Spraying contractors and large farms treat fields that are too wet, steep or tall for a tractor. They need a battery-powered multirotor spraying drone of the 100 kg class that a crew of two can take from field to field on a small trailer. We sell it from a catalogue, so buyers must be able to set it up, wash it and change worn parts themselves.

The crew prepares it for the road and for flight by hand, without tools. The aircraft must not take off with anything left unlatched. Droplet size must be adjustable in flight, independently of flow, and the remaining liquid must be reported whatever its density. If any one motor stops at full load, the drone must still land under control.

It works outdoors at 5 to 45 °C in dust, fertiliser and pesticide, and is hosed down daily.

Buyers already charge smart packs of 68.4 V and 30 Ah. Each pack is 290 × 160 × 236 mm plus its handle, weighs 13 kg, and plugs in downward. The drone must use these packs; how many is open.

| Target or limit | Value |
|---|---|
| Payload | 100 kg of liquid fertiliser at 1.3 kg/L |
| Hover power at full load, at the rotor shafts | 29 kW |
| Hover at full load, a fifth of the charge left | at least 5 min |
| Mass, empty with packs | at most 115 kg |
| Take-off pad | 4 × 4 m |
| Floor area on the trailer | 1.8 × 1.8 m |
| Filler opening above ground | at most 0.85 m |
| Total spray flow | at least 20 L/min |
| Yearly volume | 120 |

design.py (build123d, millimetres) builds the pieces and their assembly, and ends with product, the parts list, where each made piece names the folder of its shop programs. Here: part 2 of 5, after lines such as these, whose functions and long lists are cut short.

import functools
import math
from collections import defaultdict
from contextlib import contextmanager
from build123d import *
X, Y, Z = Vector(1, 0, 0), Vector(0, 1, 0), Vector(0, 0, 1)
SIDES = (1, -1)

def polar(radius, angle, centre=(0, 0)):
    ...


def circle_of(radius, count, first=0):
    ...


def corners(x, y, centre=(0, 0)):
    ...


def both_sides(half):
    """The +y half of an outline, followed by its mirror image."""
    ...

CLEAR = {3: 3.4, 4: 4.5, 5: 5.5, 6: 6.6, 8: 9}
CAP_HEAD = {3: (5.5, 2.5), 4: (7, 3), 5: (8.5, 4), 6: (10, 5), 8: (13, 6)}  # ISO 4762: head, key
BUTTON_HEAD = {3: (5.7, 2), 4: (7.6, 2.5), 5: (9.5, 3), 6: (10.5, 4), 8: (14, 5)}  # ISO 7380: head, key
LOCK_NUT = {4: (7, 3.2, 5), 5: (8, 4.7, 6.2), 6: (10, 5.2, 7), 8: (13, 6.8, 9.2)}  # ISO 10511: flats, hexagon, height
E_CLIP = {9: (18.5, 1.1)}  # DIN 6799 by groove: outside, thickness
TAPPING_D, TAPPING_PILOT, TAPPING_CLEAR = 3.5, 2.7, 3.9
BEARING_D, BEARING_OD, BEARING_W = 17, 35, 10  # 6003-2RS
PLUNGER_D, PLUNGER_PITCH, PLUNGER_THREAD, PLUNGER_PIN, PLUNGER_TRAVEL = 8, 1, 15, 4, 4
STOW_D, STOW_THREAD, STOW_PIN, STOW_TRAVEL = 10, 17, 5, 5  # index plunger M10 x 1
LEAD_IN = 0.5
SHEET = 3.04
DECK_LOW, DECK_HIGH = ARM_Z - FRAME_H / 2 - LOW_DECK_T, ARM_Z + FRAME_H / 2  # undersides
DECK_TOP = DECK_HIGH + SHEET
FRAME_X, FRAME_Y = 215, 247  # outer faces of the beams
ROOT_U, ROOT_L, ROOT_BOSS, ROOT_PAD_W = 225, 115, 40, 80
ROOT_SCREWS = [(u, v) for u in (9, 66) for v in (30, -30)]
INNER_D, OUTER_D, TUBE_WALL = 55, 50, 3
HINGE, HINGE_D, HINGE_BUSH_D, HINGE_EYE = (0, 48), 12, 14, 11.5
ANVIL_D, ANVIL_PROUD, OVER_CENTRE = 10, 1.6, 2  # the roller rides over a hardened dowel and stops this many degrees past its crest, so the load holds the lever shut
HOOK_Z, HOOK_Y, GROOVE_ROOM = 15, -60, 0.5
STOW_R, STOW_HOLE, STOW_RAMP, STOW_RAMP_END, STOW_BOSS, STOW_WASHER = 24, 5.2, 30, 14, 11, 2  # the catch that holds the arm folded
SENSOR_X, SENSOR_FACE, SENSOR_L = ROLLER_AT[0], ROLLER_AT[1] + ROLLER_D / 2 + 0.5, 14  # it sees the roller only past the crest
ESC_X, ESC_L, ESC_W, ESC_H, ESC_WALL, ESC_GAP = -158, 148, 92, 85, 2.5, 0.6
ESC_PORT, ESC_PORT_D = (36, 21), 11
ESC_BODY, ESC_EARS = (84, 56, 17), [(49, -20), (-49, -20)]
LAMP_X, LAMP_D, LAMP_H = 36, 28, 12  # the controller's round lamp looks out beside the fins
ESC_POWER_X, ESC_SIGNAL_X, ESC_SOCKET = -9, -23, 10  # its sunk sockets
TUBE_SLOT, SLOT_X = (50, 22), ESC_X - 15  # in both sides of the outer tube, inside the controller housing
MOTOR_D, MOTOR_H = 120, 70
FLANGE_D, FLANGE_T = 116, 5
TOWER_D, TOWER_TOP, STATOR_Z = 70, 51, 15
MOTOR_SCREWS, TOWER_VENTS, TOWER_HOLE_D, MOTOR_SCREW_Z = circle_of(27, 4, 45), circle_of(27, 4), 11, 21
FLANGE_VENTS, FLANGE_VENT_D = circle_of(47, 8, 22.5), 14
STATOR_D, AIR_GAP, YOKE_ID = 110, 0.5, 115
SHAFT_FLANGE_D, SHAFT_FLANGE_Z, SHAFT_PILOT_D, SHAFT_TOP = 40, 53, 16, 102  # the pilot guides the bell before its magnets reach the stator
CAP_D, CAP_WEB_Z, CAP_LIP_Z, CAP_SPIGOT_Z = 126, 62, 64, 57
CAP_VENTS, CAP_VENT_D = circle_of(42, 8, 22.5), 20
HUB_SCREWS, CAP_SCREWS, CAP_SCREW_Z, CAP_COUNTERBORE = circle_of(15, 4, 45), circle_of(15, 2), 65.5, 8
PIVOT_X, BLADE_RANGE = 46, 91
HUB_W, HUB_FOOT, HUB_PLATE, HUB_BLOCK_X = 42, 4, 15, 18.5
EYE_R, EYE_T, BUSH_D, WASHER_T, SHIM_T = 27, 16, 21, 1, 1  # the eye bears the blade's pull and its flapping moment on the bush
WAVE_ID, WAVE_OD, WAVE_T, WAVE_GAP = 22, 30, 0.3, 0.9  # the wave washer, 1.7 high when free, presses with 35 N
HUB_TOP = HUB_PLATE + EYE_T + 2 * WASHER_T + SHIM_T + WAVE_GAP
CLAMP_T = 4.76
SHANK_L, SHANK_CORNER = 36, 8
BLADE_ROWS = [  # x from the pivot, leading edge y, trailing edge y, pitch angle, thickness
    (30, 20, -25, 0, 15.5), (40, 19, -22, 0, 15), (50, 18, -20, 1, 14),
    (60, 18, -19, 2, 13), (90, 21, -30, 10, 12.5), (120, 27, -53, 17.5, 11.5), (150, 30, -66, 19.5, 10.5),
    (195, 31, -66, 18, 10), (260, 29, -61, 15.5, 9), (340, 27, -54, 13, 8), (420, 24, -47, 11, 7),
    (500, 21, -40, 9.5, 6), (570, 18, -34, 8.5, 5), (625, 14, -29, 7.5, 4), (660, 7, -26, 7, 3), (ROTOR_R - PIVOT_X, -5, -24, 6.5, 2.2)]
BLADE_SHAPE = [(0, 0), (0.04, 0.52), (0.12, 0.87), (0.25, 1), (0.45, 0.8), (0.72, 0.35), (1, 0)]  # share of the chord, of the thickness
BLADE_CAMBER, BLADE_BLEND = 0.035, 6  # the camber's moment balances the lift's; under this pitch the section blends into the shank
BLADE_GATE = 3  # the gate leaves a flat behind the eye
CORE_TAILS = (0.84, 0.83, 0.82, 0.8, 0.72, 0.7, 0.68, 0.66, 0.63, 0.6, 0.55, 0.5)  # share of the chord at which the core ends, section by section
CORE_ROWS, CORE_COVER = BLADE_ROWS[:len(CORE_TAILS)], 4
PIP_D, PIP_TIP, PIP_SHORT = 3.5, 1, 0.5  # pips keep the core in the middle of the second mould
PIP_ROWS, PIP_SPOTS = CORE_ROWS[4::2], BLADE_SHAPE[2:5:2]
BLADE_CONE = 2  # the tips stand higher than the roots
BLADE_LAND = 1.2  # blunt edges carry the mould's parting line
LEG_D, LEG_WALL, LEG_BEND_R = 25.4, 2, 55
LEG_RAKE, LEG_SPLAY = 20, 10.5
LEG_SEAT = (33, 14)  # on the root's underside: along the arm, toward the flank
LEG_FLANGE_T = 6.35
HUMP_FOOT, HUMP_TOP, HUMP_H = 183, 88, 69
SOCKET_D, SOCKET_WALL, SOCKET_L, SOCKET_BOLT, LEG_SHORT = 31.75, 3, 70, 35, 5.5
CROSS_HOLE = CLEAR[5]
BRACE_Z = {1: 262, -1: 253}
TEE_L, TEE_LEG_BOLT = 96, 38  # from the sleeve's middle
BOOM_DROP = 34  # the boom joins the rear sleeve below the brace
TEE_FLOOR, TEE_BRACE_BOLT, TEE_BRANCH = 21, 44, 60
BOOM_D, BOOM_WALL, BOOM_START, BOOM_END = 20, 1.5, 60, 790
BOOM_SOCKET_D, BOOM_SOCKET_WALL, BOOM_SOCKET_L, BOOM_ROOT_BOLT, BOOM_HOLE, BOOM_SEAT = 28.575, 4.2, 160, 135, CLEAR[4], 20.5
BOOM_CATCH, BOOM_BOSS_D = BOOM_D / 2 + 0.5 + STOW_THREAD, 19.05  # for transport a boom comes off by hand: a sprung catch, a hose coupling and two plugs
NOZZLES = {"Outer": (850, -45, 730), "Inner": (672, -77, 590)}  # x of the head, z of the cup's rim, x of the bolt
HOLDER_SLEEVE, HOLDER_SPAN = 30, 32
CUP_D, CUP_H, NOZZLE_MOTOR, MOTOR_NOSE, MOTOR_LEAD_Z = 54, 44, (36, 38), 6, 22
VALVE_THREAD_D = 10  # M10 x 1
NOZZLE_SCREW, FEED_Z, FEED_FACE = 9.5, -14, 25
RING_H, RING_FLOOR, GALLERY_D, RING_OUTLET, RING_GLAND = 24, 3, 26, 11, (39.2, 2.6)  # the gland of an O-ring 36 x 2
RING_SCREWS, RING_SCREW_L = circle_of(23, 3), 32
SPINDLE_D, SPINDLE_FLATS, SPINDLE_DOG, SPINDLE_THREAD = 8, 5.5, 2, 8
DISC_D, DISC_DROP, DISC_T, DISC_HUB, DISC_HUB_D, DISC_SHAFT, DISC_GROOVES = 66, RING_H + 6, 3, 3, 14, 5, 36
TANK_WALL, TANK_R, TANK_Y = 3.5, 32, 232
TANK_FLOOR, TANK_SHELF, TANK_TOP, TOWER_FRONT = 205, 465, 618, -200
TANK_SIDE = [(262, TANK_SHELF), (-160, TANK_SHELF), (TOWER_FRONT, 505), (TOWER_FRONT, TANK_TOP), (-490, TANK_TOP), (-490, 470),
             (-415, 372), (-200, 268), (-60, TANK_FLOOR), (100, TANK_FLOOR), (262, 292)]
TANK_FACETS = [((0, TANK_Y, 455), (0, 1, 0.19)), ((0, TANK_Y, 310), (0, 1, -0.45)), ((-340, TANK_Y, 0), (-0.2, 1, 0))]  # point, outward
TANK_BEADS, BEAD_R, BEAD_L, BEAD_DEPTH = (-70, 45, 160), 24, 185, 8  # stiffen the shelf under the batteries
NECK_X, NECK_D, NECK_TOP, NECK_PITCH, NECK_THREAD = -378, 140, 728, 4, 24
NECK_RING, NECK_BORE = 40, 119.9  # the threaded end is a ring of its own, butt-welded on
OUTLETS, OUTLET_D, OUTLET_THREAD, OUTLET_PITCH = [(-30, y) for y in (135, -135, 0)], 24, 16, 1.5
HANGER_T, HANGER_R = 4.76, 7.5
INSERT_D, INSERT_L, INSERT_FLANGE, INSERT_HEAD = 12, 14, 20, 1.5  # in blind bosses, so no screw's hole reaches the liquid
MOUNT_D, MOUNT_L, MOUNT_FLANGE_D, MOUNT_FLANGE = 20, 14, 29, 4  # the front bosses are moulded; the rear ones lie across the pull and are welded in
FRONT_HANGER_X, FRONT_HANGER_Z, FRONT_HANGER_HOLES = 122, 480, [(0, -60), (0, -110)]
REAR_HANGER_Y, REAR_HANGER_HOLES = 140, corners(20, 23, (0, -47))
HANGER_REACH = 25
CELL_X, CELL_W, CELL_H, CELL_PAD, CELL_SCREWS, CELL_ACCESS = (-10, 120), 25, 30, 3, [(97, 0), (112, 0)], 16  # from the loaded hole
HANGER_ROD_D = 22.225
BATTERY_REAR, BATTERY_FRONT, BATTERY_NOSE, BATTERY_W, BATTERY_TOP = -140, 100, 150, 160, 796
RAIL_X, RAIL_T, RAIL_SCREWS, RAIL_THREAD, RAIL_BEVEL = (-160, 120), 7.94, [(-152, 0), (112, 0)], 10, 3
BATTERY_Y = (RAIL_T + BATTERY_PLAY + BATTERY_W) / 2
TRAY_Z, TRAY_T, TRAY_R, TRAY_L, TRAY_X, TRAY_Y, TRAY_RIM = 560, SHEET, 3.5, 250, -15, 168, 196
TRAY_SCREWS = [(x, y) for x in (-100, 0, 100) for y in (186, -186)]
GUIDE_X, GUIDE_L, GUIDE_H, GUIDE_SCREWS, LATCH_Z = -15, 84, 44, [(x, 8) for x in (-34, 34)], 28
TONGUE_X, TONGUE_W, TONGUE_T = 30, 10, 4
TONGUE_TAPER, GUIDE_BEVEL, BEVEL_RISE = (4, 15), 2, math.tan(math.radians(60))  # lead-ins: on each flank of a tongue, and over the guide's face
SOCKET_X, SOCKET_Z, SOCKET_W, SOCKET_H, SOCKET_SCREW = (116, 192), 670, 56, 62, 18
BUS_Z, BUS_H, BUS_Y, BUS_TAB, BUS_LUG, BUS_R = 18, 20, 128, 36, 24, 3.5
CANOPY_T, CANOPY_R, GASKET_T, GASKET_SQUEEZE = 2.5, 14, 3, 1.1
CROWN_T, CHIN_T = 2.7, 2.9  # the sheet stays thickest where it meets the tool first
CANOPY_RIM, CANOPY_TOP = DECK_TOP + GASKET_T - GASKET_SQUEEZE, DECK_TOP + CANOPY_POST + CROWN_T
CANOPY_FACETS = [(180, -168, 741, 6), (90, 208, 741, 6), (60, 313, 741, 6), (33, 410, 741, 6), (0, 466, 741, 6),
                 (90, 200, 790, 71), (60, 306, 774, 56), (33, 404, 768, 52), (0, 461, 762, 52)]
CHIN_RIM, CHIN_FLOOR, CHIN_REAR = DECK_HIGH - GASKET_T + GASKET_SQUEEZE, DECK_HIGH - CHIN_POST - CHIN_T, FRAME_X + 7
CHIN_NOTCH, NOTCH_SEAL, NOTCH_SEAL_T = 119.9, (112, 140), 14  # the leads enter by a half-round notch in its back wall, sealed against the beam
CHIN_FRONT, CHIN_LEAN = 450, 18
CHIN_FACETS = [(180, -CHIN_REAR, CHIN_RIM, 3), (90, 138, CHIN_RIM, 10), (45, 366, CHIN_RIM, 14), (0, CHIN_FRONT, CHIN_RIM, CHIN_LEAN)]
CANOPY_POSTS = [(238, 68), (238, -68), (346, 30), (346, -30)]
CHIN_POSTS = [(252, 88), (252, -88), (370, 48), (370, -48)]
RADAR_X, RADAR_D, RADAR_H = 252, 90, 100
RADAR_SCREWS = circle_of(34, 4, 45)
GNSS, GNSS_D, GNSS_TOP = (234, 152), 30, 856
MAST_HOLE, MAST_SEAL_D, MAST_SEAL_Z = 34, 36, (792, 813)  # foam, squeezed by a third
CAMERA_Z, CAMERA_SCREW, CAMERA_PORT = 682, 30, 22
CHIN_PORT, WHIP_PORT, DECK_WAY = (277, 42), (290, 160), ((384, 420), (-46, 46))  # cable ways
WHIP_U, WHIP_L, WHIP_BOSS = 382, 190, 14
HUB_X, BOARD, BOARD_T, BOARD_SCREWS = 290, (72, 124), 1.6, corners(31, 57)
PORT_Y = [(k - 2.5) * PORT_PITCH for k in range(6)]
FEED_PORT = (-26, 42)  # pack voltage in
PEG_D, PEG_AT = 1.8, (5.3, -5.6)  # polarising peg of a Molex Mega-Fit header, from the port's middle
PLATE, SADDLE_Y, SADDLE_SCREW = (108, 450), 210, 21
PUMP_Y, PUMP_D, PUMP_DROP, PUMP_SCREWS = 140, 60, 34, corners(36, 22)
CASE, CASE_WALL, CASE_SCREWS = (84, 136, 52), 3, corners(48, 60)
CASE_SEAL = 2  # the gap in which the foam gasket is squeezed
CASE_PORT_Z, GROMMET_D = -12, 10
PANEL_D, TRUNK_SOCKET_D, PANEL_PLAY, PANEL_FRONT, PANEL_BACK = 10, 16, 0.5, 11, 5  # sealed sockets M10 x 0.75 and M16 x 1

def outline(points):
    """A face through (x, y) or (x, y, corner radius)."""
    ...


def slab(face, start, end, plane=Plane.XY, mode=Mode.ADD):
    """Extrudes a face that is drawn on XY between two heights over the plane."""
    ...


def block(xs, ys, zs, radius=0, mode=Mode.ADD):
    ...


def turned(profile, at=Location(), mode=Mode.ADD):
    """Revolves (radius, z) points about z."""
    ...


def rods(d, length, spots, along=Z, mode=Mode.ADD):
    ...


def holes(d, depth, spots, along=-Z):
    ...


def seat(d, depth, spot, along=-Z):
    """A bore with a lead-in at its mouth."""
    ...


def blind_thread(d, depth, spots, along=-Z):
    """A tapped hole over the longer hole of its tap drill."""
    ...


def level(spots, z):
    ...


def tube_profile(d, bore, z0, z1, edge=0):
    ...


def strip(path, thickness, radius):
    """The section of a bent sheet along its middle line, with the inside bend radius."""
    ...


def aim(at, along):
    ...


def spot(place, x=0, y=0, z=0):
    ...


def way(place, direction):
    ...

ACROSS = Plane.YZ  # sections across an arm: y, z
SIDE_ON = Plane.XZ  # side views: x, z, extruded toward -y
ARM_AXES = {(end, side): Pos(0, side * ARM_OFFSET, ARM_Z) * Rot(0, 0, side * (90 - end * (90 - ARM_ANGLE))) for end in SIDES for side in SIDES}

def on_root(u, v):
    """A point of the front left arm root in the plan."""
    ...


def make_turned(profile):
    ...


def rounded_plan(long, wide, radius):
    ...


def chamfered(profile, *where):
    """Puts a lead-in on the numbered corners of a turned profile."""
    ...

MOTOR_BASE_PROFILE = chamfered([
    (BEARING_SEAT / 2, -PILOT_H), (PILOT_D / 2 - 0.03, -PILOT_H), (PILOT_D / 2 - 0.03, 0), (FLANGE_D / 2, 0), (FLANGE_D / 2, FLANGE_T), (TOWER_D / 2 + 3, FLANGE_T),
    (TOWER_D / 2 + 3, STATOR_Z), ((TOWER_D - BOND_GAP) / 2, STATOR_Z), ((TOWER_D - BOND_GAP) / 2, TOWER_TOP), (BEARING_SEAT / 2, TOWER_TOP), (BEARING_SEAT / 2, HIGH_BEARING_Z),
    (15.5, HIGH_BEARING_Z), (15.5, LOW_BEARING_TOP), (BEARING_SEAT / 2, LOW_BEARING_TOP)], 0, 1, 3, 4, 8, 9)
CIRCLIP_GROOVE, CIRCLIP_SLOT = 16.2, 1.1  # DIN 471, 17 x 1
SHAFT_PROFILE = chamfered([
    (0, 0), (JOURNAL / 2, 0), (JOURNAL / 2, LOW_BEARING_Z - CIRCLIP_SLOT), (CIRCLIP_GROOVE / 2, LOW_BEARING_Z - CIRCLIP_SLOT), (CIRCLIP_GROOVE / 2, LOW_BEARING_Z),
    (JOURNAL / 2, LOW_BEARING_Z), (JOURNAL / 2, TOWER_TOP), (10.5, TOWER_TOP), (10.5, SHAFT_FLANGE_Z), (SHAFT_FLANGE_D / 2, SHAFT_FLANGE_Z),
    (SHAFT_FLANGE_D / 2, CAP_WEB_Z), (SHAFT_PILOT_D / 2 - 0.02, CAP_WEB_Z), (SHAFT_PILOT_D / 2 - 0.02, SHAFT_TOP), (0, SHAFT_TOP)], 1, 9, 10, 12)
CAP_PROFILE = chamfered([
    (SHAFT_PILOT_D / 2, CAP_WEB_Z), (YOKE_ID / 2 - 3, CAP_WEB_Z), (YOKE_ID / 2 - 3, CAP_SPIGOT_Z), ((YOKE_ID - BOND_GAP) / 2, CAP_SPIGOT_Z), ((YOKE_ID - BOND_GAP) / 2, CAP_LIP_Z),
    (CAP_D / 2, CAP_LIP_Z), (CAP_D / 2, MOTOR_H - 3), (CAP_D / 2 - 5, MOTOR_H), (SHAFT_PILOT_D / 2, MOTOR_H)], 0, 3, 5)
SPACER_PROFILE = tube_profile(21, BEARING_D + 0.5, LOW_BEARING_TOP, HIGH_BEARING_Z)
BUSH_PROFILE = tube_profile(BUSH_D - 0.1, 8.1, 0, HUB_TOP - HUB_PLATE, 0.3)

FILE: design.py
def make_motor_base():
    with BuildPart() as base:
        turned(MOTOR_BASE_PROFILE)
        holes(TOWER_HOLE_D, TOWER_TOP - MOTOR_SCREW_Z, level(MOTOR_SCREWS, TOWER_TOP))
        holes(CLEAR[6], TOWER_TOP, level(MOTOR_SCREWS, TOWER_TOP))
        holes(TOWER_HOLE_D, TOWER_TOP, level(TOWER_VENTS, TOWER_TOP))
        holes(FLANGE_VENT_D, FLANGE_T, level(FLANGE_VENTS, FLANGE_T))
    return base.part


def make_motor_shaft():
    with BuildPart() as shaft:
        turned(SHAFT_PROFILE)
        holes(6, CAP_WEB_Z - SHAFT_FLANGE_Z, level(HUB_SCREWS, CAP_WEB_Z))
        holes(4, CAP_WEB_Z - SHAFT_FLANGE_Z, level(CAP_SCREWS, CAP_WEB_Z))
    return shaft.part


def make_rotor_cap():
    with BuildPart() as cap:
        turned(CAP_PROFILE)
        holes(CLEAR[6], MOTOR_H - CAP_WEB_Z, level(HUB_SCREWS, MOTOR_H))
        holes(CAP_VENT_D, MOTOR_H - CAP_WEB_Z, level(CAP_VENTS, MOTOR_H))
        holes(TOWER_HOLE_D, MOTOR_H - CAP_WEB_Z, level(MOTOR_SCREWS, MOTOR_H))  # a key passes here, so a motor comes off whole
        holes(CLEAR[4], MOTOR_H - CAP_WEB_Z, level(CAP_SCREWS, MOTOR_H))
        holes(CAP_COUNTERBORE, MOTOR_H - CAP_SCREW_Z, level(CAP_SCREWS, MOTOR_H))
    return cap.part


def make_bearing_spacer():
    return make_turned(SPACER_PROFILE)


def make_blade_bush():
    return make_turned(BUSH_PROFILE)


PIVOTS = [(i * PIVOT_X, 0) for i in SIDES]


def clamp_plan():
    return outline([(x, y, HUB_W / 2 - 1) for x, y in both_sides([(PIVOT_X + HUB_W / 2 - 2, HUB_W / 2), (2 - PIVOT_X - HUB_W / 2, HUB_W / 2)])])


def make_blade_hub():
    with BuildPart() as hub:
        rods(HUB_W - 2, HUB_FOOT, [(0, 0, 0)])
        slab(clamp_plan(), HUB_FOOT, HUB_PLATE)
        block((-HUB_BLOCK_X, HUB_BLOCK_X), (-HUB_W / 2, HUB_W / 2), (HUB_PLATE, HUB_TOP))
        seat(SHAFT_PILOT_D, HUB_TOP, (0, 0, 0), Z)
        holes(CLEAR[6], HUB_TOP, HUB_SCREWS, Z)
        holes(8, HUB_PLATE, PIVOTS, Z)
    return hub.part


def make_clamp_plate():
    with BuildPart() as plate:
        slab(clamp_plan(), 0, CLAMP_T)
        holes(CLEAR[6], CLAMP_T, HUB_SCREWS, Z)
        holes(8.3, CLAMP_T, PIVOTS, Z)
    return plate.part


def blade_rise(x):
    return max(x - BLADE_ROWS[3][0], 0) * math.tan(math.radians(BLADE_CONE))


def blade_blend(pitch):
    return min(pitch / BLADE_BLEND, 1)


def on_camber(row, share):
    """The middle of a section, this share of the chord behind its leading edge."""
    x, lead, trail, pitch, _ = row
    y, arch = lead - (lead - trail) * share, 4 * BLADE_CAMBER * blade_blend(pitch) * (lead - trail)
    return Vector(x, y, blade_rise(x) + y * math.tan(math.radians(pitch)) + arch * share * (1 - share))


def blade_section(row, thickness, start=0, end=1):
    """A cambered aerofoil across x, between two shares of the chord; toward the shank it grows straighter and fuller."""
    fullness = (1 + blade_blend(row[3])) / 2
    top, bottom = ([on_camber(row, start + (end - start) * s) + Z * (k * (BLADE_LAND + (thickness - BLADE_LAND) * h ** fullness) / 2) for s, h in BLADE_SHAPE] for k in SIDES)
    return Wire([Edge.make_spline(top), Edge.make_line(top[-1], bottom[-1]), Edge.make_spline(bottom[::-1]), Edge.make_line(bottom[0], top[0])])


def core_section(row, tail):
    _, lead, trail, _, thickness = row
    return blade_section(row, thickness / 3, CORE_COVER / (lead - trail), tail)


def shanked(aerofoil, cover, thickness):
    """The aerofoil on a flat shank that is rounded about the pivot."""
    r = EYE_R - cover
    with BuildPart(mode=Mode.PRIVATE) as body:
        add(aerofoil)
        extrude(outline(both_sides([(SHANK_L - cover, r, SHANK_CORNER - cover), (-r, r, r)])), thickness / 2, both=True, taper=1.5)
        rods(BLADE_GATE + 0.5, 2, [(-r, 0, 0)], X)
    return body.part


@functools.cache
def blade_body():
    return shanked(Solid.make_loft([blade_section(row, row[4]) for row in BLADE_ROWS]), 0, EYE_T)


@functools.cache
def core_body():
    with BuildPart(mode=Mode.PRIVATE) as core:
        add(shanked(Solid.make_loft([core_section(row, tail) for row, tail in zip(CORE_ROWS, CORE_TAILS)], ruled=True), CORE_COVER, EYE_T / 3))
        for row in PIP_ROWS:
            for share, h in PIP_SPOTS:
                reach = (BLADE_LAND + (row[4] - BLADE_LAND) * h) / 2 - PIP_SHORT
                turned([(0, -reach), (PIP_TIP / 2, -reach), (PIP_D / 2, 0), (PIP_TIP / 2, reach), (0, reach)], Pos(on_camber(row, share)))
    return core.part


@functools.cache
def make_blade_core_ccw():
    with BuildPart() as core:
        add(core_body())
        holes(BUSH_D, EYE_T, [(0, 0, EYE_T / 2)])
    return core.part


@functools.cache
def make_blade_ccw():
    with BuildPart() as blade:
        add(blade_body())
        holes(BUSH_D, EYE_T, [(0, 0, EYE_T / 2)])
        add(core_body(), mode=Mode.SUBTRACT)
    return blade.part


def make_other_hand(piece):
    with BuildPart() as other:
        add(piece)
        mirror(about=Plane.XZ, mode=Mode.REPLACE)
    return other.part


def make_blade_core_cw():
    return make_other_hand(make_blade_core_ccw())


def make_blade_cw():
    return make_other_hand(make_blade_ccw())


# ======== Landing gear
LEG_TOP = Vector(*on_root(*LEG_SEAT), DECK_LOW - LEG_FLANGE_T)  # front left
LEG_RISE = (LEG_TOP.Z - LEG_D / 2) / math.cos(math.radians(LEG_SPLAY))
SKID_X = LEG_TOP.X + LEG_RISE * math.tan(math.radians(LEG_RAKE))
SKID_PLACE = Plane((0, LEG_TOP.Y + LEG_RISE * math.sin(math.radians(LEG_SPLAY)), LEG_D / 2), X, (0, *polar(1, LEG_SPLAY + 180))).location
LEG_DOWN = way(SKID_PLACE, (*polar(1, LEG_RAKE - 90), 0))
LEG_LEAN = LEG_DOWN.get_angle(-Z)
LEG_END = polar(LEG_SHORT, LEG_RAKE - 90, (LEG_TOP.X, LEG_RISE))
SKID_PATH = [(i * x, y) for i in (-1, 1) for x, y in [LEG_END, (SKID_X, 0), (HUMP_FOOT, 0), (HUMP_TOP, HUMP_H)][::-i]]


def leg_frame(end, side, below, x_toward):
    """On a leg's axis, so far below its top: z up the leg, x as near as can be to x_toward."""
    top, down = (Vector(end * v.X, side * v.Y, v.Z) for v in (LEG_TOP, LEG_DOWN))
    return Plane(top + down * below, x_toward - down * x_toward.dot(down), -down).location


def down_the_leg(z):
    return (z - LEG_TOP.Z) / LEG_DOWN.Z


def socket_place(end, side):
    return leg_frame(end, side, 0, Z)


def tee_place(end, side):
    return leg_frame(end, side, down_the_leg(BRACE_Z[end]), -side * Y)


def brace_length(end):
    return 2 * (tee_place(end, 1).position.Y - TEE_FLOOR)


def boom_junction(side):
    return spot(tee_place(-1, side), z=-BOOM_DROP)


def boom_place(side):
    return Plane(boom_junction(side), way(ARM_AXES[-1, side], X), Z).location


def sleeve_place(end, side):
    return tee_place(end, side) * Pos(0, 0, -BOOM_DROP / 2 * (end < 0))


def skid_bolts():
    """Place and direction of the cross holes in a skid loop."""
    frames = [f for end in SIDES for f in (socket_place(end, 1) * Pos(0, 0, -SOCKET_BOLT), sleeve_place(end, 1) * Pos(0, 0, TEE_LEG_BOLT))]
    return [(spot(SKID_PLACE.inverse() * f), way(SKID_PLACE.inverse() * f, Y)) for f in frames]


def make_skid(side):
    with BuildPart() as skid:
        with BuildLine() as path:
            FilletPolyline(*SKID_PATH, radius=LEG_BEND_R)
        with BuildSketch(Plane(path.line @ 0, z_dir=path.line % 0)):
            Circle(LEG_D / 2)
            Circle(LEG_D / 2 - LEG_WALL, mode=Mode.SUBTRACT)
        sweep()
        for at, along in skid_bolts():
            holes(CROSS_HOLE, 2 * LEG_D, [at - along * LEG_D], along)
        if side < 0:
            mirror(about=Plane.YZ, mode=Mode.REPLACE)
    return skid.part


def make_left_skid():
    return make_skid(1)


def make_right_skid():
    return make_skid(-1)


def make_leg_socket():
    with BuildPart() as socket:
        turned(tube_profile(SOCKET_D, SOCKET_D - 2 * SOCKET_WALL, -SOCKET_L, SOCKET_D))
        split(bisect_by=Plane((0, 0, 0), z_dir=(math.sin(math.radians(LEG_LEAN)), 0, math.cos(math.radians(LEG_LEAN)))), keep=Keep.BOTTOM)
        holes(CROSS_HOLE, SOCKET_D, [(0, SOCKET_D / 2, -SOCKET_BOLT)], -Y)
    return socket.part


def make_leg_flange():
    with BuildPart() as flange:
        block((0, ROOT_L - ROOT_BOSS), (-ROOT_PAD_W / 2, ROOT_PAD_W / 2), (0, LEG_FLANGE_T), 6)
        holes(CLEAR[8], LEG_FLANGE_T, ROOT_SCREWS, Z)
    return flange.part


def brace_bolts(end):
    reach = brace_length(end) / 2 + TEE_FLOOR - TEE_BRACE_BOLT
    return [(Z * (j * reach), way(brace_place(end).inverse() * tee_place(end, j), Y)) for j in SIDES]


def make_brace(end):
    half = brace_length(end) / 2
    with BuildPart() as brace:
        turned(tube_profile(LEG_D, LEG_D - 2 * LEG_WALL, -half, half))
        for at, along in brace_bolts(end):
            holes(CROSS_HOLE, 2 * LEG_D, [at - along * LEG_D], along)
    return brace.part


def brace_place(end):
    at = tee_place(end, 1).position
    return Plane((at.X, 0, at.Z), X, Y).location


def make_front_brace():
    return make_brace(1)


def make_rear_brace():
    return make_brace(-1)


def bolt_boss(d, span, at, along):
    """Flat seats on both sides of a round fitting, and the hole for a through bolt."""
    rods(2.4 * d, span, [at - along * (span / 2)], along)
    holes(d + 0.3, span, [at - along * (span / 2)], along)


BRACE_ANGLE, BOOM_ANGLE = (-LEG_DOWN).get_angle(-Y), way(tee_place(-1, 1), Z).get_angle(way(boom_place(1), X))  # from the leg, upward


def leg_across(angle):
    """The way of the leg, seen from a branch that lies along z."""
    return Vector(math.sin(math.radians(angle)), 0, math.cos(math.radians(angle)))


def branch_place(at, along, end, side):
    up = way(tee_place(end, side), Z)
    return Plane(at, up - along * up.dot(along), along).location


def boom_socket_place(side):
    return branch_place(boom_junction(side), way(boom_place(side), X), -1, side)


def boom_catch_place(side):
    """On the boom socket's axis, z toward the catch."""
    socket = boom_socket_place(side)
    return Plane(spot(socket, z=BOOM_ROOT_BOLT), way(socket, Y), way(socket, X)).location


COPE_LAND = 5  # a coped tube starts this far from the leg's axis


def make_branch(d, wall, length, angle, hole, bolt, along, depth):
    """A tube coped to the sleeve of a leg."""
    with BuildPart() as branch:
        turned(tube_profile(d, d - 2 * wall, COPE_LAND, length))
        holes(SOCKET_D, 4 * d, [leg_across(angle) * 2 * d], -leg_across(angle))
        holes(hole, depth, [Z * bolt + along * (d / 2)], -along)
    return branch.part


def make_brace_socket():
    return make_branch(SOCKET_D, SOCKET_WALL, TEE_BRANCH, BRACE_ANGLE, CROSS_HOLE, TEE_BRACE_BOLT, Y, SOCKET_D)


def make_boom_socket():
    with BuildPart() as socket:
        add(make_branch(BOOM_SOCKET_D, BOOM_SOCKET_WALL, BOOM_SOCKET_L, BOOM_ANGLE, STOW_D, BOOM_ROOT_BOLT, X, BOOM_SOCKET_D / 2))
        holes(BOOM_SEAT, BOOM_SOCKET_L, [(0, 0, 0)], Z)
    return socket.part


def make_boom_boss():
    """Carries the sprung catch of a boom; the socket's axis is y."""
    with BuildPart() as boss:
        turned(tube_profile(BOOM_BOSS_D, STOW_D, BOOM_SOCKET_D / 4, BOOM_CATCH))
        holes(BOOM_SOCKET_D, 2 * BOOM_BOSS_D, [(0, -BOOM_BOSS_D, 0)], Y)
    return boss.part


def make_leg_sleeve():
    with BuildPart() as sleeve:
        turned(tube_profile(SOCKET_D, SOCKET_D - 2 * SOCKET_WALL, -TEE_L / 2, TEE_L / 2))
        holes(CROSS_HOLE, SOCKET_D, [(0, SOCKET_D / 2, TEE_LEG_BOLT)], -Y)
    return sleeve.part


def make_saddle():
    """Draws a leg or brace against a flat face at z = 0."""
    with BuildPart() as saddle:
        slab(outline([(SADDLE_SCREW + 7, 1), (SADDLE_SCREW + 7, 16, 2), (16, 16), (11, LEG_D + 5, 8), (-11, LEG_D + 5, 8), (-16, 16), (-SADDLE_SCREW - 7, 16, 2), (-SADDLE_SCREW - 7, 1)]), -9, 9, SIDE_ON)
        slab(outline([(LEG_D / 2, -1), (LEG_D / 2, LEG_D, LEG_D / 2), (-LEG_D / 2, LEG_D, LEG_D / 2), (-LEG_D / 2, -1)]), -9, 9, SIDE_ON, Mode.SUBTRACT)
        holes(CLEAR[5], 16, [(i * SADDLE_SCREW, 0, 16) for i in SIDES])
    return saddle.part


# ======== Spraying
def make_boom(side):
    root_bolt = way(boom_place(side).inverse() * boom_socket_place(side), X)
    with BuildPart() as boom:
        turned(tube_profile(BOOM_D, BOOM_D - 2 * BOOM_WALL, BOOM_START, BOOM_END), aim((0, 0, 0), X))
        holes(BOOM_HOLE, BOOM_D, [(bolt, 0, BOOM_D / 2) for _, _, bolt in NOZZLES.values()])
        holes(STOW_HOLE, BOOM_D / 2, [X * BOOM_ROOT_BOLT + root_bolt * (BOOM_D / 2)], -root_bolt)  # in one wall, so the boom fits one way round
    return boom.part


FAIRINGS = {  # x along the boom, z of the middle, half width, half height
    "Outer": [(688, 0, 12.5, 12.5), (725, 0, 14, 14.5), (765, 1, 19, 21), (805, -1, 24, 26), (840, -7, 25, 25), (864, -14, 17, 17), (873, -18, 7, 8)],
    "Inner": [(604, -14, 9, 9), (622, -24, 14, 17), (645, -36, 19, 20), (670, -46, 21, 17), (690, -52, 10, 9)]}
NOZZLE_SEAT = NOZZLE_MOTOR[1] - MOTOR_NOSE + 8  # under the motor's screws


def make_nozzle_holder(which):
    head, rim, bolt = NOZZLES[which]
    with BuildPart() as holder:
        for x, z, wide, high in FAIRINGS[which]:
            with BuildSketch(ACROSS.offset(x)):
                with Locations((0, z)):
                    Ellipse(wide, high + 0.01)
        loft()
        turned([(0, 0), (CUP_D / 2 - 1, 0), (CUP_D / 2, 1), (CUP_D / 2, CUP_H - 16), (CUP_D / 2 - 12, CUP_H), (0, CUP_H)], Pos(head, 0, rim))
        if which == "Inner":
            turned(tube_profile(HOLDER_SLEEVE, 0, bolt - 22, bolt + 40, 2), aim((0, 0, 0), X))
        bolt_boss(4, HOLDER_SPAN, Vector(bolt, 0, 0), Z)
        holes(BOOM_D + 0.3, BOOM_END - 500, [(500, 0, 0)], X)
        seat(NOZZLE_MOTOR[0] + 0.3, NOZZLE_MOTOR[1] - MOTOR_NOSE, (head, 0, rim), Z)
        screws = [(head, j * NOZZLE_SCREW) for j in SIDES]
        holes(CLEAR[3], 100, level(screws, rim), Z)
        holes(8, 100, level(screws, rim + NOZZLE_SEAT), Z)
        holes(TAPPING_PILOT, RING_SCREW_L - RING_H + 2, [(head + x, y, rim) for x, y in RING_SCREWS], Z)
        slab(Pos(head, rim) * rounded_plan(7, 2 * MOTOR_LEAD_Z + 7, 3.5), -CUP_D, 0, SIDE_ON, Mode.SUBTRACT)  # the motor's lead slides up this slot
    return holder.part


def make_outer_holder():
    return make_nozzle_holder("Outer")


def make_inner_holder():
    return make_nozzle_holder("Inner")


RING_PILOT = NOZZLE_MOTOR[0] + 0.1
RING_PROFILE = chamfered([
    (RING_OUTLET / 2, -RING_H), (CUP_D / 2, -RING_H), (CUP_D / 2, 0), (RING_GLAND[0] / 2, 0), (RING_GLAND[0] / 2, -RING_GLAND[1]), (RING_PILOT / 2, -RING_GLAND[1]),
    (RING_PILOT / 2, -MOTOR_NOSE), (GALLERY_D / 2, -MOTOR_NOSE), (GALLERY_D / 2, RING_FLOOR - RING_H), (RING_OUTLET / 2, RING_FLOOR - RING_H)], 1, 2, 3)


def make_feed_ring():
    """The liquid fills a gallery under the motor's face, which it cools, and leaves all round the spindle onto the disc's hub."""
    with BuildPart() as ring:
        turned(RING_PROFILE)
        split(bisect_by=ACROSS.offset(-FEED_FACE))
        holes(VALVE_THREAD_D, FEED_FACE, [(-FEED_FACE, 0, FEED_Z)], X)
        holes(TAPPING_CLEAR, RING_H, RING_SCREWS)
    return ring.part


DISC_PROFILE = [(DISC_SHAFT / 2, -DISC_T), (DISC_D / 2 - 4, -DISC_T), (DISC_D / 2, -1.5), (DISC_D / 2, 0), (DISC_HUB_D / 2 + 5, 0), (DISC_HUB_D / 2, DISC_HUB), (DISC_SHAFT / 2, DISC_HUB)]
GROOVE_W, GROOVE_DEPTH, GROOVE_START = 1.587, 0.8, 14.5
DOG_SLOT = (9.556, 5.556)  # for the spindle's flats


def make_spray_disc():
    with BuildPart() as disc:
        turned(DISC_PROFILE)
        with BuildSketch():
            with PolarLocations(GROOVE_START + 10, DISC_GROOVES):
                SlotCenterToCenter(20, GROOVE_W)
        extrude(amount=-GROOVE_DEPTH, mode=Mode.SUBTRACT)
        slab(rounded_plan(*DOG_SLOT, DOG_SLOT[1] / 2), DISC_HUB - SPINDLE_DOG, DISC_HUB, mode=Mode.SUBTRACT)
    return disc.part


def tank_body(inset, neck_top):
    """The tank's skin, moved inward by inset."""
    with BuildPart(mode=Mode.PRIVATE) as core:
        with BuildSketch(SIDE_ON):
            add(outline(TANK_SIDE))
            offset(amount=-TANK_R, kind=Kind.INTERSECTION)
        extrude(amount=TANK_Y - TANK_R, both=True)
        for j in SIDES:
            for at, out in TANK_FACETS:
                split(bisect_by=Plane((at[0], j * at[1], at[2]), z_dir=(out[0], j * out[1], out[2])).offset(-TANK_R), keep=Keep.BOTTOM)
        offset(amount=TANK_R - inset, kind=Kind.ARC)
        r, roof = NECK_D / 2 - inset, TANK_TOP - inset
        for x in TANK_BEADS:
            bead = BEAD_R + inset
            turned([(0, -BEAD_L - inset), (bead, -BEAD_L - inset, bead - 1), (bead, BEAD_L + inset, bead - 1), (0, BEAD_L + inset)], aim((x, 0, TANK_SHELF + BEAD_R - BEAD_DEPTH), Y), Mode.SUBTRACT)
        turned([(0, roof - 10), (NECK_D / 2 + 8, roof - 10), (NECK_D / 2 + 8, roof), (r, roof, 8 + inset), (r, neck_top, 6 - inset), (0, neck_top)], Pos(NECK_X, 0, 0))
        for place in tank_inserts(1):
            turned([(0, 1), (INSERT_D / 2 + inset, 1), (INSERT_D / 2 + inset, -INSERT_L - inset, 2 + inset), (0, -INSERT_L - inset)], place, Mode.SUBTRACT)
    return core.part


def hanger_place(end, side):
    """The outer corner of a tank hanger: x along its foot, z up."""
    if end > 0:
        return Plane((FRONT_HANGER_X, side * (TANK_Y + INSERT_HEAD + HANGER_T), FRONT_HANGER_Z), -side * Y, Z).location
    return Pos(TOWER_FRONT + MOUNT_FLANGE + INSERT_HEAD, side * REAR_HANGER_Y, DECK_LOW - CELL_H)


def tank_inserts(end):
    """Where the flange of each threaded insert bears, looking outward."""
    if end > 0:
        return [aim(spot(hanger_place(1, j), HANGER_T + INSERT_HEAD, y, z), j * Y) for j in SIDES for y, z in FRONT_HANGER_HOLES]
    return [aim(spot(hanger_place(-1, j), -INSERT_HEAD, y, z), X) for j in SIDES for y, z in REAR_HANGER_HOLES]


MOUNTS = [spot(place, z=-MOUNT_FLANGE) for place in tank_inserts(-1)]


def make_tank():
    with BuildPart() as tank:
        add(tank_body(0, NECK_TOP - NECK_RING))
        add(tank_body(TANK_WALL, NECK_TOP - NECK_RING - TANK_WALL), mode=Mode.SUBTRACT)
        holes(NECK_BORE, 2 * TANK_WALL, [(NECK_X, 0, NECK_TOP - NECK_RING)])
        holes(OUTLET_D, 2 * TANK_WALL, level(OUTLETS, TANK_FLOOR - 1), Z)
        holes(MOUNT_D, 2 * TANK_WALL, MOUNTS, -X)
    return tank.part


NECK_PROFILE = [(NECK_BORE / 2, -NECK_RING), (NECK_D / 2, -NECK_RING), (NECK_D / 2, -2), (NECK_D / 2 - 2, 0), (NECK_BORE / 2, 0)]


def make_filler_neck():
    return make_turned(NECK_PROFILE)


OUTLET_FLANGE = 10
OUTLET_PROFILE = chamfered([(OUTLET_THREAD / 2, -OUTLET_FLANGE), (18, -OUTLET_FLANGE), (18, 0), (OUTLET_D / 2, 0), (OUTLET_D / 2, TANK_WALL), (OUTLET_THREAD / 2, TANK_WALL)], 1, 4)


def make_outlet_boss():
    return make_turned(OUTLET_PROFILE)


MOUNT_PROFILE = chamfered([(0, -MOUNT_L), (MOUNT_D / 2, -MOUNT_L), (MOUNT_D / 2, 0), (MOUNT_FLANGE_D / 2, 0), (MOUNT_FLANGE_D / 2, MOUNT_FLANGE), (INSERT_D / 2, MOUNT_FLANGE),
                           (INSERT_D / 2, MOUNT_FLANGE - INSERT_L), (0, MOUNT_FLANGE - INSERT_L)], 1, 4)


def make_mount_boss():
    return make_turned(MOUNT_PROFILE)


def hanger_path(spots):
    return [(HANGER_REACH + 14, -HANGER_T / 2), (HANGER_T / 2, -HANGER_T / 2), (HANGER_T / 2, spots[-1][1] - 14)]


def make_hanger(width, spots):
    with BuildPart() as hanger:
        slab(strip(hanger_path(spots), HANGER_T, HANGER_R), -width / 2, width / 2, SIDE_ON)
        holes(CLEAR[8], HANGER_T, [(HANGER_REACH, 0, 0)])
        holes(CLEAR[6], HANGER_T, [(0, y, z) for y, z in spots], X)
    return hanger.part


def make_front_hanger():
    return make_hanger(30, FRONT_HANGER_HOLES)


def make_rear_hanger():
    return make_hanger(64, REAR_HANGER_HOLES)


HANGER_ROD_L = DECK_LOW - FRONT_HANGER_Z - CELL_H
HANGER_ROD_THREAD = 20


def make_hanger_rod():
    with BuildPart() as rod:
        turned(tube_profile(HANGER_ROD_D, 0, 0, HANGER_ROD_L, LEAD_IN))
        blind_thread(8, HANGER_ROD_THREAD, [(0, 0, 0)], Z)
        blind_thread(8, HANGER_ROD_THREAD, [(0, 0, HANGER_ROD_L)])
    return rod.part


def make_pump_plate():
    with BuildPart() as plate:
        block((-PLATE[0] / 2, PLATE[0] / 2), (-PLATE[1] / 2, PLATE[1] / 2), (0, SHEET), 14)
        holes(CLEAR[5], SHEET, corners(SADDLE_SCREW, SADDLE_Y), Z)
        holes(CLEAR[4], SHEET, [(x, j * PUMP_Y + y) for x, y in PUMP_SCREWS for j in SIDES] + CASE_SCREWS, Z)
        holes(44, SHEET, [(0, j * PUMP_Y) for j in SIDES], Z)
        holes(TRUNK_SOCKET_D + PANEL_PLAY, SHEET, [FEED_PORT], Z)
    return plate.part


BOARD_LIFT, TERRAIN_SCREW, CASE_LUG = 8, 22, 7


def make_hub_case():
    """A tub that the pump plate closes; its lugs stop on the plate at z = 0."""
    wide, long, deep = CASE[0] / 2, CASE[1] / 2, CASE[2]
    with BuildPart() as case:
        block((-wide, wide), (-long, long), (-deep, -CASE_SEAL), 6)
        rods(11, CASE_LUG, CASE_SCREWS, -Z)
        for x, y in CASE_SCREWS:
            block(sorted((x, math.copysign(wide - 1, x))), (y - 5.5, y + 1.5) if y > 0 else (y - 1.5, y + 5.5), (-CASE_LUG, -CASE_SEAL))
        block((CASE_WALL - wide, wide - CASE_WALL), (CASE_WALL - long, long - CASE_WALL), (CASE_WALL - deep, 0), 3, Mode.SUBTRACT)
        holes(CLEAR[4], CASE_LUG, CASE_SCREWS)
        rods(8, BOARD_LIFT, level(BOARD_SCREWS, CASE_WALL - deep))
        holes(4, 6, level(BOARD_SCREWS, CASE_WALL - deep + BOARD_LIFT))
        holes(CLEAR[4], CASE_WALL, [(0, j * TERRAIN_SCREW, -deep) for j in SIDES], Z)
        holes(PANEL_D + PANEL_PLAY, CASE[0], [(wide, y, CASE_PORT_Z) for y in PORT_Y], -X)
    return case.part

def make_case_gasket():
    with BuildPart() as gasket:
        slab(rounded_plan(*CASE[:2], 6), 0, GASKET_T)
        slab(rounded_plan(CASE[0] - 3 * CASE_WALL, CASE[1] - 3 * CASE_WALL, 2), 0, GASKET_T, mode=Mode.SUBTRACT)
    return gasket.part


def make_hub_board():
    with BuildPart() as board:
        block((-BOARD[0] / 2, BOARD[0] / 2), (-BOARD[1] / 2, BOARD[1] / 2), (0, BOARD_T))
        holes(3.2, BOARD_T, BOARD_SCREWS, Z)
        holes(PEG_D, BOARD_T, [(FEED_PORT[0] + PEG_AT[0], FEED_PORT[1] + PEG_AT[1])], Z)
    return board.part


# ======== Battery bay
TRAY_PATH = [(i * y, z) for i in (-1, 1) for y, z in [(TRAY_RIM, DECK_LOW - TRAY_T / 2), (TRAY_Y, DECK_LOW - TRAY_T / 2), (TRAY_Y, TRAY_Z - TRAY_T / 2)][::-i]]


def make_battery_tray():
    """Drawn with x across the aircraft."""
    with BuildPart() as tray:
        slab(strip(TRAY_PATH, TRAY_T, TRAY_R), -TRAY_L / 2, TRAY_L / 2, SIDE_ON)
        holes(CLEAR[5], TRAY_T, [(y, x, DECK_LOW) for x, y in TRAY_SCREWS])
        holes(50, TRAY_T, level(corners(BATTERY_Y, 58), TRAY_Z))
    return tray.part


def guide_section():
    """y = 0 faces the battery; the two tongues run in its grooves."""
    half = GUIDE_L / 2
    tongues = [p for x in (-TONGUE_X, TONGUE_X) for p in ((x - TONGUE_W / 2, 0, 0.5), (x - TONGUE_W / 2, -TONGUE_T, 1.5), (x + TONGUE_W / 2, -TONGUE_T, 1.5), (x + TONGUE_W / 2, 0, 0.5))]
    back = [p for x in (18, -18) for p in ((x + 9, PLUNGER_THREAD, 2), (x + 6, 7, 2), (x - 6, 7, 2), (x - 9, PLUNGER_THREAD, 2))]
    return outline([(-half, 0, 2), *tongues, (half, 0, 2), (half, PLUNGER_THREAD, 3), *back, (-half, PLUNGER_THREAD, 3)])


GUIDE_THREAD = 12
TONGUE_FLANKS = [[(i * TONGUE_X + k * (TONGUE_W / 2 - share * TONGUE_TAPER[0]), GUIDE_H - (1 - share) * TONGUE_TAPER[1]) for share in (-0.2, 1)] for i in SIDES for k in SIDES]  # x, z of each taper's ends


def make_battery_guide():
    with BuildPart() as guide:
        slab(guide_section(), 0, GUIDE_H)
        for low, high in TONGUE_FLANKS:
            slab(outline([low, high, (low[0], GUIDE_H)]), 0, TONGUE_T, SIDE_ON, Mode.SUBTRACT)
        slab(outline([(GUIDE_BEVEL, GUIDE_H), (-TONGUE_T, GUIDE_H), (-TONGUE_T, GUIDE_H - (TONGUE_T + GUIDE_BEVEL) * BEVEL_RISE)]), -GUIDE_L / 2, GUIDE_L / 2, ACROSS, Mode.SUBTRACT)
        blind_thread(5, GUIDE_THREAD, level(GUIDE_SCREWS, 0), Z)
        holes(PLUNGER_D, PLUNGER_THREAD, [(0, 0, LATCH_Z)], Y)
    return guide.part


def make_battery_rail():
    """Parts the bay, and keeps each pack in the tongues of its guide."""
    half = [(0, RAIL_T / 2), (GUIDE_H - RAIL_BEVEL * BEVEL_RISE, RAIL_T / 2), (GUIDE_H, RAIL_T / 2 - RAIL_BEVEL)]
    with BuildPart() as rail:
        slab(outline([(y, z) for z, y in both_sides(half)]), *RAIL_X, ACROSS)
        blind_thread(4, RAIL_THREAD, level(RAIL_SCREWS, 0), Z)
    return rail.part


BUS_PATH = [(-BUS_Y, BUS_TAB), (-BUS_Y, 0), (BUS_Y, 0), (BUS_Y, BUS_TAB)]


def make_bus_bar():
    """Drawn with x across the aircraft and the tabs up."""
    with BuildPart() as bar:
        slab(strip(BUS_PATH, SHEET, BUS_R), -BUS_H / 2, BUS_H / 2, SIDE_ON)
        holes(CLEAR[8], SHEET, [(j * BATTERY_Y, 0, SHEET / 2) for j in SIDES])
        holes(CLEAR[4], SHEET, [(0, 0, SHEET / 2)])
        holes(CLEAR[6], 2 * BUS_Y + SHEET, [(BUS_Y + SHEET / 2, 0, BUS_LUG)], -X)
    return bar.part


# ======== Nose
def faceted(facets, crown, up, inset):
    """A body with soft edges between leaning facets and a flat crown, moved inward by inset. up: 1 for a dome, -1 for a tub."""
    with BuildPart(mode=Mode.PRIVATE) as core:
        block((120, 520), (-260, 260), sorted((crown - up * CANOPY_R, crown - up * 170)))
        for angle, reach, z, lean in facets:
            for j in SIDES if angle % 180 else (1,):
                out = Vector(*polar(math.cos(math.radians(lean)), j * angle), up * math.sin(math.radians(lean)))
                split(bisect_by=Plane((*polar(reach, j * angle), z), z_dir=out).offset(-CANOPY_R), keep=Keep.BOTTOM)
        offset(amount=CANOPY_R - inset, kind=Kind.ARC)
    return core.part


def canopy_body(inset):
    return faceted(CANOPY_FACETS, CANOPY_TOP, 1, inset)


def canopy_hollow():
    return faceted(CANOPY_FACETS, CANOPY_TOP - CROWN_T + CANOPY_T, 1, CANOPY_T)


def chin_hollow():
    return faceted(CHIN_FACETS, CHIN_FLOOR, -1, CHIN_T)


RADAR_PORT = 20


def make_canopy():
    with BuildPart() as canopy:
        add(canopy_body(0))
        add(canopy_hollow(), mode=Mode.SUBTRACT)
        split(bisect_by=Plane.XY.offset(CANOPY_RIM))
        holes(CLEAR[4], 2 * CANOPY_T, level(CANOPY_POSTS + [(RADAR_X + x, y) for x, y in RADAR_SCREWS], CANOPY_TOP))
        holes(RADAR_PORT, 2 * CANOPY_T, [(RADAR_X, 0, CANOPY_TOP)])
        holes(MAST_HOLE, 60, [(GNSS[0], j * GNSS[1], CANOPY_TOP) for j in SIDES])
    return canopy.part


def make_rim_gasket(facets, crown, up, rim):
    outer, inner = (section(faceted(facets, crown, up, inset), Plane.XY.offset(rim)).moved(Pos(0, 0, -rim)).face() for inset in (0, 7))
    with BuildPart() as gasket:
        slab(outer, 0, GASKET_T)
        slab(inner, 0, GASKET_T, mode=Mode.SUBTRACT)
    return gasket.part


def make_canopy_gasket():
    return make_rim_gasket(CANOPY_FACETS, CANOPY_TOP, 1, CANOPY_RIM)


def make_chin_gasket():
    """A tab reaches the beam over the notch gasket."""
    with BuildPart() as gasket:
        add(make_rim_gasket(CHIN_FACETS, CHIN_FLOOR, -1, CHIN_RIM))
        block((FRAME_X, CHIN_REAR + 1), (-NOTCH_SEAL[1] / 2, NOTCH_SEAL[1] / 2), (0, GASKET_T))
    return gasket.part


def make_notch_gasket():
    with BuildPart() as gasket:
        turned(tube_profile(*NOTCH_SEAL[::-1], 0, NOTCH_SEAL_T))
        split(bisect_by=SIDE_ON.offset(GASKET_T - GASKET_SQUEEZE))
    return gasket.part


CAMERA_PLACE = Plane((CHIN_FRONT - (CHIN_RIM - CAMERA_Z) * math.tan(math.radians(CHIN_LEAN)), 0, CAMERA_Z), Y,
                     (math.cos(math.radians(CHIN_LEAN)), 0, -math.sin(math.radians(CHIN_LEAN)))).location


def make_chin():
    with BuildPart() as chin:
        add(faceted(CHIN_FACETS, CHIN_FLOOR, -1, 0))
        add(chin_hollow(), mode=Mode.SUBTRACT)
        split(bisect_by=Plane.XY.offset(CHIN_RIM), keep=Keep.BOTTOM)
        holes(CHIN_NOTCH, NOTCH_SEAL_T, [(CHIN_REAR - 1, 0, DECK_HIGH)], X)
        holes(CLEAR[4], 2 * CANOPY_T, level(CHIN_POSTS, CHIN_FLOOR), Z)
        holes(TRUNK_SOCKET_D + PANEL_PLAY, 2 * CANOPY_T, [(*CHIN_PORT, CHIN_FLOOR)], Z)
        holes(CAMERA_PORT, 2 * CANOPY_T, [spot(CAMERA_PLACE, z=1)], way(CAMERA_PLACE, -Z))
        holes(CLEAR[3], 2 * CANOPY_T, [spot(CAMERA_PLACE, i * CAMERA_SCREW, 0, 1) for i in SIDES], way(CAMERA_PLACE, -Z))
    return chin.part


# ======== Bought parts
def hexagon(flats, z0, z1, at=Plane.XY, mode=Mode.ADD):
    slab(outline(circle_of(flats / math.sqrt(3), 6)), z0, z1, at, mode)


def shank(d, length):
    return [(0, -length), (0.4 * d, -length), (d / 2, 0.1 * d - length), (d / 2, 0)]


def make_cap_screw(d, length):
    head, key = CAP_HEAD[d]
    with BuildPart() as part:
        turned([*shank(d, length), (head / 2, 0), (head / 2, 0.9 * d), (head / 2 - 0.1 * d, d), (0, d)])
        hexagon(key, 0.45 * d, d, mode=Mode.SUBTRACT)
    return part.part


def make_button_screw(d, length):
    head, key = BUTTON_HEAD[d]
    with BuildPart() as part:
        turned([*shank(d, length), (head / 2, 0), (head / 2, 0.08 * d), (0.44 * head, 0.24 * d), (0.62 * key, 0.55 * d), (0, 0.55 * d)])
        hexagon(key, 0.15 * d, d, mode=Mode.SUBTRACT)
    return part.part


def make_tapping_screw(length):
    r = TAPPING_D / 2
    with BuildPart() as part:
        turned([(0, -length), (0.35, -length), (r, 2.8 - length), (r, 0), (3.3, 0), (3.3, 1.6), (2.2, 2.9), (0, 2.9)])
        block((-1.8, 1.8), (-0.4, 0.4), (1.3, 3), mode=Mode.SUBTRACT)
        block((-0.4, 0.4), (-1.8, 1.8), (1.3, 3), mode=Mode.SUBTRACT)
    return part.part


def make_o_ring(bore, cord):
    with BuildPart() as ring:
        Torus((bore + cord) / 2, cord / 2)
    return ring.part


def make_lock_nut(d):
    flats, high, whole = LOCK_NUT[d]
    with BuildPart() as part:
        hexagon(flats, 0, high)
        turned(tube_profile(0.94 * flats, 0, 0, whole, 0.6))
        holes(d, whole, [(0, 0, 0)], Z)
    return part.part


def make_e_clip(groove):
    outside, thick = E_CLIP[groove]
    with BuildPart() as part:
        turned(tube_profile(outside, groove, 0, thick))
        slab(outline(both_sides([(outside, 0.62 * groove), (0, 0.42 * groove)])), 0, thick, mode=Mode.SUBTRACT)
    return part.part


def make_inner_ring():
    return make_turned(tube_profile(22.8, BEARING_D, 0, BEARING_W))


def make_outer_ring():
    race = BEARING_OD / 2 - 3
    return make_turned([(race, 0), (BEARING_OD / 2, 0), (BEARING_OD / 2, BEARING_W), (race, BEARING_W), (race, BEARING_W - 0.3), (11.45, BEARING_W - 0.3), (11.45, 0.3), (race, 0.3)])


def make_circlip():
    with BuildPart() as ring:
        rods(19.9, 1, [(0, 0.45, 0)])
        block((-5, 5), (-11.5, -5), (0, 1), 1)
        holes(CIRCLIP_GROOVE, 1, [(0, 0, 1)])
        block((-1.65, 1.65), (-12, 0), (0, 1), mode=Mode.SUBTRACT)
        holes(1.7, 1, [(i * 3.35, -9.6, 1) for i in SIDES])
    return ring.part


def make_hinge_bush():
    return make_turned([(6.02, -11), (6.6, -11), (HINGE_BUSH_D / 2, -10.2), (HINGE_BUSH_D / 2, 0), (10, 0), (10, 1), (6.02, 1)])


def make_plunger_body(d, length, pin, flats):
    with BuildPart() as body:
        turned([*shank(d, length), (0, 0)])
        hexagon(flats, 0, pin + 1)
        holes(pin + 0.06, 2 * length, [(0, 0, pin + 1)])
    return body.part


def make_plunger_pin(pin, reach, knob):
    r, foot, neck, top = pin / 2, pin + 1.3, 0.31 * knob, pin + knob + 0.3
    return make_turned([(0, -reach), (r - 0.3, -reach), (r, 0.3 - reach), (r, foot), (neck, foot), (neck, top - 11.3, 4), (knob / 2, top - 7.3, 2), (knob / 2, top - 3.3, 2), (4, top, 6), (0, top)])


def make_anvil():
    return make_turned(tube_profile(ANVIL_D, 0, -HOOK_Z, HOOK_Z, LEAD_IN))


def make_slot_liner():
    """A rubber edging for a slot in the outer tube's +y side."""
    (long, wide), bore, along = TUBE_SLOT, OUTER_D - 2 * TUBE_WALL, aim((0, 0, 0), X)
    with BuildPart() as liner:
        slab(rounded_plan(long + 2, wide + 2, wide / 2 + 1), -OUTER_D, 0, SIDE_ON)
        turned(tube_profile(OUTER_D + 2, bore - 2, -long, long), along, Mode.INTERSECT)
        with BuildPart(mode=Mode.SUBTRACT):
            turned(tube_profile(OUTER_D, bore, -long, long), along)
            slab(rounded_plan(long, wide, wide / 2), -OUTER_D, 0, SIDE_ON, Mode.SUBTRACT)
        slab(rounded_plan(long - 3, wide - 3, wide / 2 - 1.5), -OUTER_D, 0, SIDE_ON, Mode.SUBTRACT)
    return liner.part


def make_stator():
    with BuildPart() as stator:
        turned(tube_profile(STATOR_D, TOWER_D, STATOR_Z, TOWER_TOP))
        for x, y in circle_of(STATOR_D / 2, 36):  # slots between the teeth
            holes(2.4, TOWER_TOP - STATOR_Z, [(x, y, TOWER_TOP)])
        turned([(40, STATOR_Z - 7, 3), (52, STATOR_Z - 7, 3), (52, TOWER_TOP + 6, 3), (40, TOWER_TOP + 6, 3)])  # windings
    return stator.part


def make_magnet_ring():
    magnet, yoke, foot = STATOR_D / 2 + AIR_GAP, YOKE_ID / 2, FLANGE_T + 3
    return make_turned([(yoke, foot), (MOTOR_D / 2 - 0.6, foot), (MOTOR_D / 2, foot + 0.6), (MOTOR_D / 2, CAP_LIP_Z), (yoke, CAP_LIP_Z), (yoke, TOWER_TOP), (magnet, TOWER_TOP), (magnet, STATOR_Z), (yoke, STATOR_Z)])


def make_wave_washer():
    rise = (WAVE_GAP - WAVE_T) / 2
    rims = [Edge.make_spline([(*polar(d / 2, a), rise + polar(rise, 3 * a)[0]) for a in range(0, 360, 10)], periodic=True) for d in (WAVE_ID, WAVE_OD)]
    with BuildPart() as washer:
        extrude(Face.make_surface_from_curves(*rims), WAVE_T, dir=Z)
    return washer.part


def make_washer(d, bore, thick):
    return make_turned(tube_profile(d, bore, 0, thick))


def make_friction_washer():
    return make_turned(tube_profile(38, BUSH_D + 0.2, 0, WASHER_T))


def keyed_plan(x, y, wide, long):
    """The mouth of a socket; one cut corner keys its plug."""
    a, b = wide / 2, long / 2
    return outline([(x + u, y + v) for u, v in ((-a, -b), (a, -b), (a, b - 2), (a - 2, b), (-a, b))])


def make_speed_controller():
    long, high, thick = ESC_BODY
    with BuildPart() as unit:
        block((-long / 2, long / 2), (-thick, 0), (-high / 2, high / 2), 2)
        for x, z in ESC_EARS:
            block(sorted((0, x + math.copysign(4, x))), (-4, 0), (z - 7, z + 7))
            holes(CLEAR[3], 4, [(x, 0, z)], -Y)
        turned([(0, -4), (LAMP_D / 2 + 2, -4), (LAMP_D / 2 + 2, 0), (LAMP_D / 2 - 0.2, 0), (LAMP_D / 2 - 0.2, LAMP_H, 5), (0, LAMP_H)], aim((LAMP_X, 0, 0), Y))
        rods(13, ESC_SOCKET, [(long / 2 - 2, ESC_PORT[0] - ESC_W / 2, ESC_PORT[1])], X)  # for the motor's three bullet plugs
        for x, size in ((ESC_POWER_X, (11, 20)), (ESC_SIGNAL_X, (7, 14))):
            slab(keyed_plan(x, 0, *size), thick - ESC_SOCKET, thick, SIDE_ON, Mode.SUBTRACT)
    return unit.part


def make_lock_sensor():
    return make_turned([*shank(6, SENSOR_L), (0, 0)])


def make_whip_antenna():
    return make_turned([(0, -9), (3, -9), (3, 0), (6, 0), (6, 30), (4.5, 38), (3.5, WHIP_L, 3), (0, WHIP_L)])


def make_radar():
    with BuildPart() as radar:
        turned([(0, 0), (RADAR_D / 2, 0), (RADAR_D / 2, 9), (RADAR_D / 2 - 1, 10), (RADAR_D / 2 - 1, RADAR_H, 5), (0, RADAR_H)])
        holes(4, 10, RADAR_SCREWS, Z)
        rods(14, 8, [(0, 0, 0)], -Z)  # socket
    return radar.part


def make_gnss_antenna():
    high = GNSS_TOP - DECK_TOP
    with BuildPart() as antenna:
        turned([(0, 0), (9, 0), (9, 44), (GNSS_D / 2, 48), (GNSS_D / 2, high, 4), (0, high)])
        holes(5, 10, [(0, 0, 0)], Z)
    return antenna.part


CONTROLLER = (80, 100, 26)
CONTROLLER_PORTS = {"motors": 38, "hub": 21, "video": 7, "payload": -7, "module": -21}  # y of its sockets; the motors have one on each side


def make_flight_controller():
    wide, long, high = CONTROLLER[0] / 2, CONTROLLER[1] / 2, CONTROLLER[2]
    with BuildPart() as unit:
        block((-wide, wide), (-long, long), (0, high), 4)
        block((-wide + 3, wide - 3), (-long - 12, long + 12), (0, 4), 4)
        for k in range(-5, 6):
            block((k * 6.5 - 1, k * 6.5 + 1), (-long + 4, long - 4), (high, high + 7))
        holes(CLEAR[3], 4, BOARD_SCREWS, Z)
        rods(12, 8, [(wide, y, 14) for y in (*CONTROLLER_PORTS.values(), -CONTROLLER_PORTS["motors"])], X)  # sockets
        for j in SIDES:
            rods(7, 8, [(x, j * long, 16) for x in (-14, 4)], j * Y)  # antenna sockets
    return unit.part


def make_camera():
    with BuildPart() as unit:
        block((-44, 44), (-21, 21), (0, 12), 14)
        holes(20, 3, [(x, 0, 12) for x in (-27, 0, 27)])  # lamps and lens
        rods(12, 2.5, [(0, 0, 9)])
        rods(CAMERA_PORT - 1, 22, [(0, 0, 0)], -Z)
        holes(3, 7, [(i * CAMERA_SCREW, 0, 0) for i in SIDES], Z)
    return unit.part


def make_standoff(d, length):
    with BuildPart() as post:
        hexagon(LOCK_NUT[d][0] + 1 if d > 3 else 5.5, 0, length)
        holes(d, 12, [(0, 0, 0)], Z)
        holes(d, 12, [(0, 0, length)])
    return post.part


SOCKET_TOP = SOCKET_Z + SOCKET_H / 2
KNIFE_X, KNIFE_Y, KNIFE_T, KNIFE_L = (SOCKET_X[0] + 8, BATTERY_NOSE - 6), 14, 3, 24
DATA_X, DATA_PLUG, DATA_L = sum(KNIFE_X) / 2, (16, 6), 10  # the pack's CAN contacts, between its blades
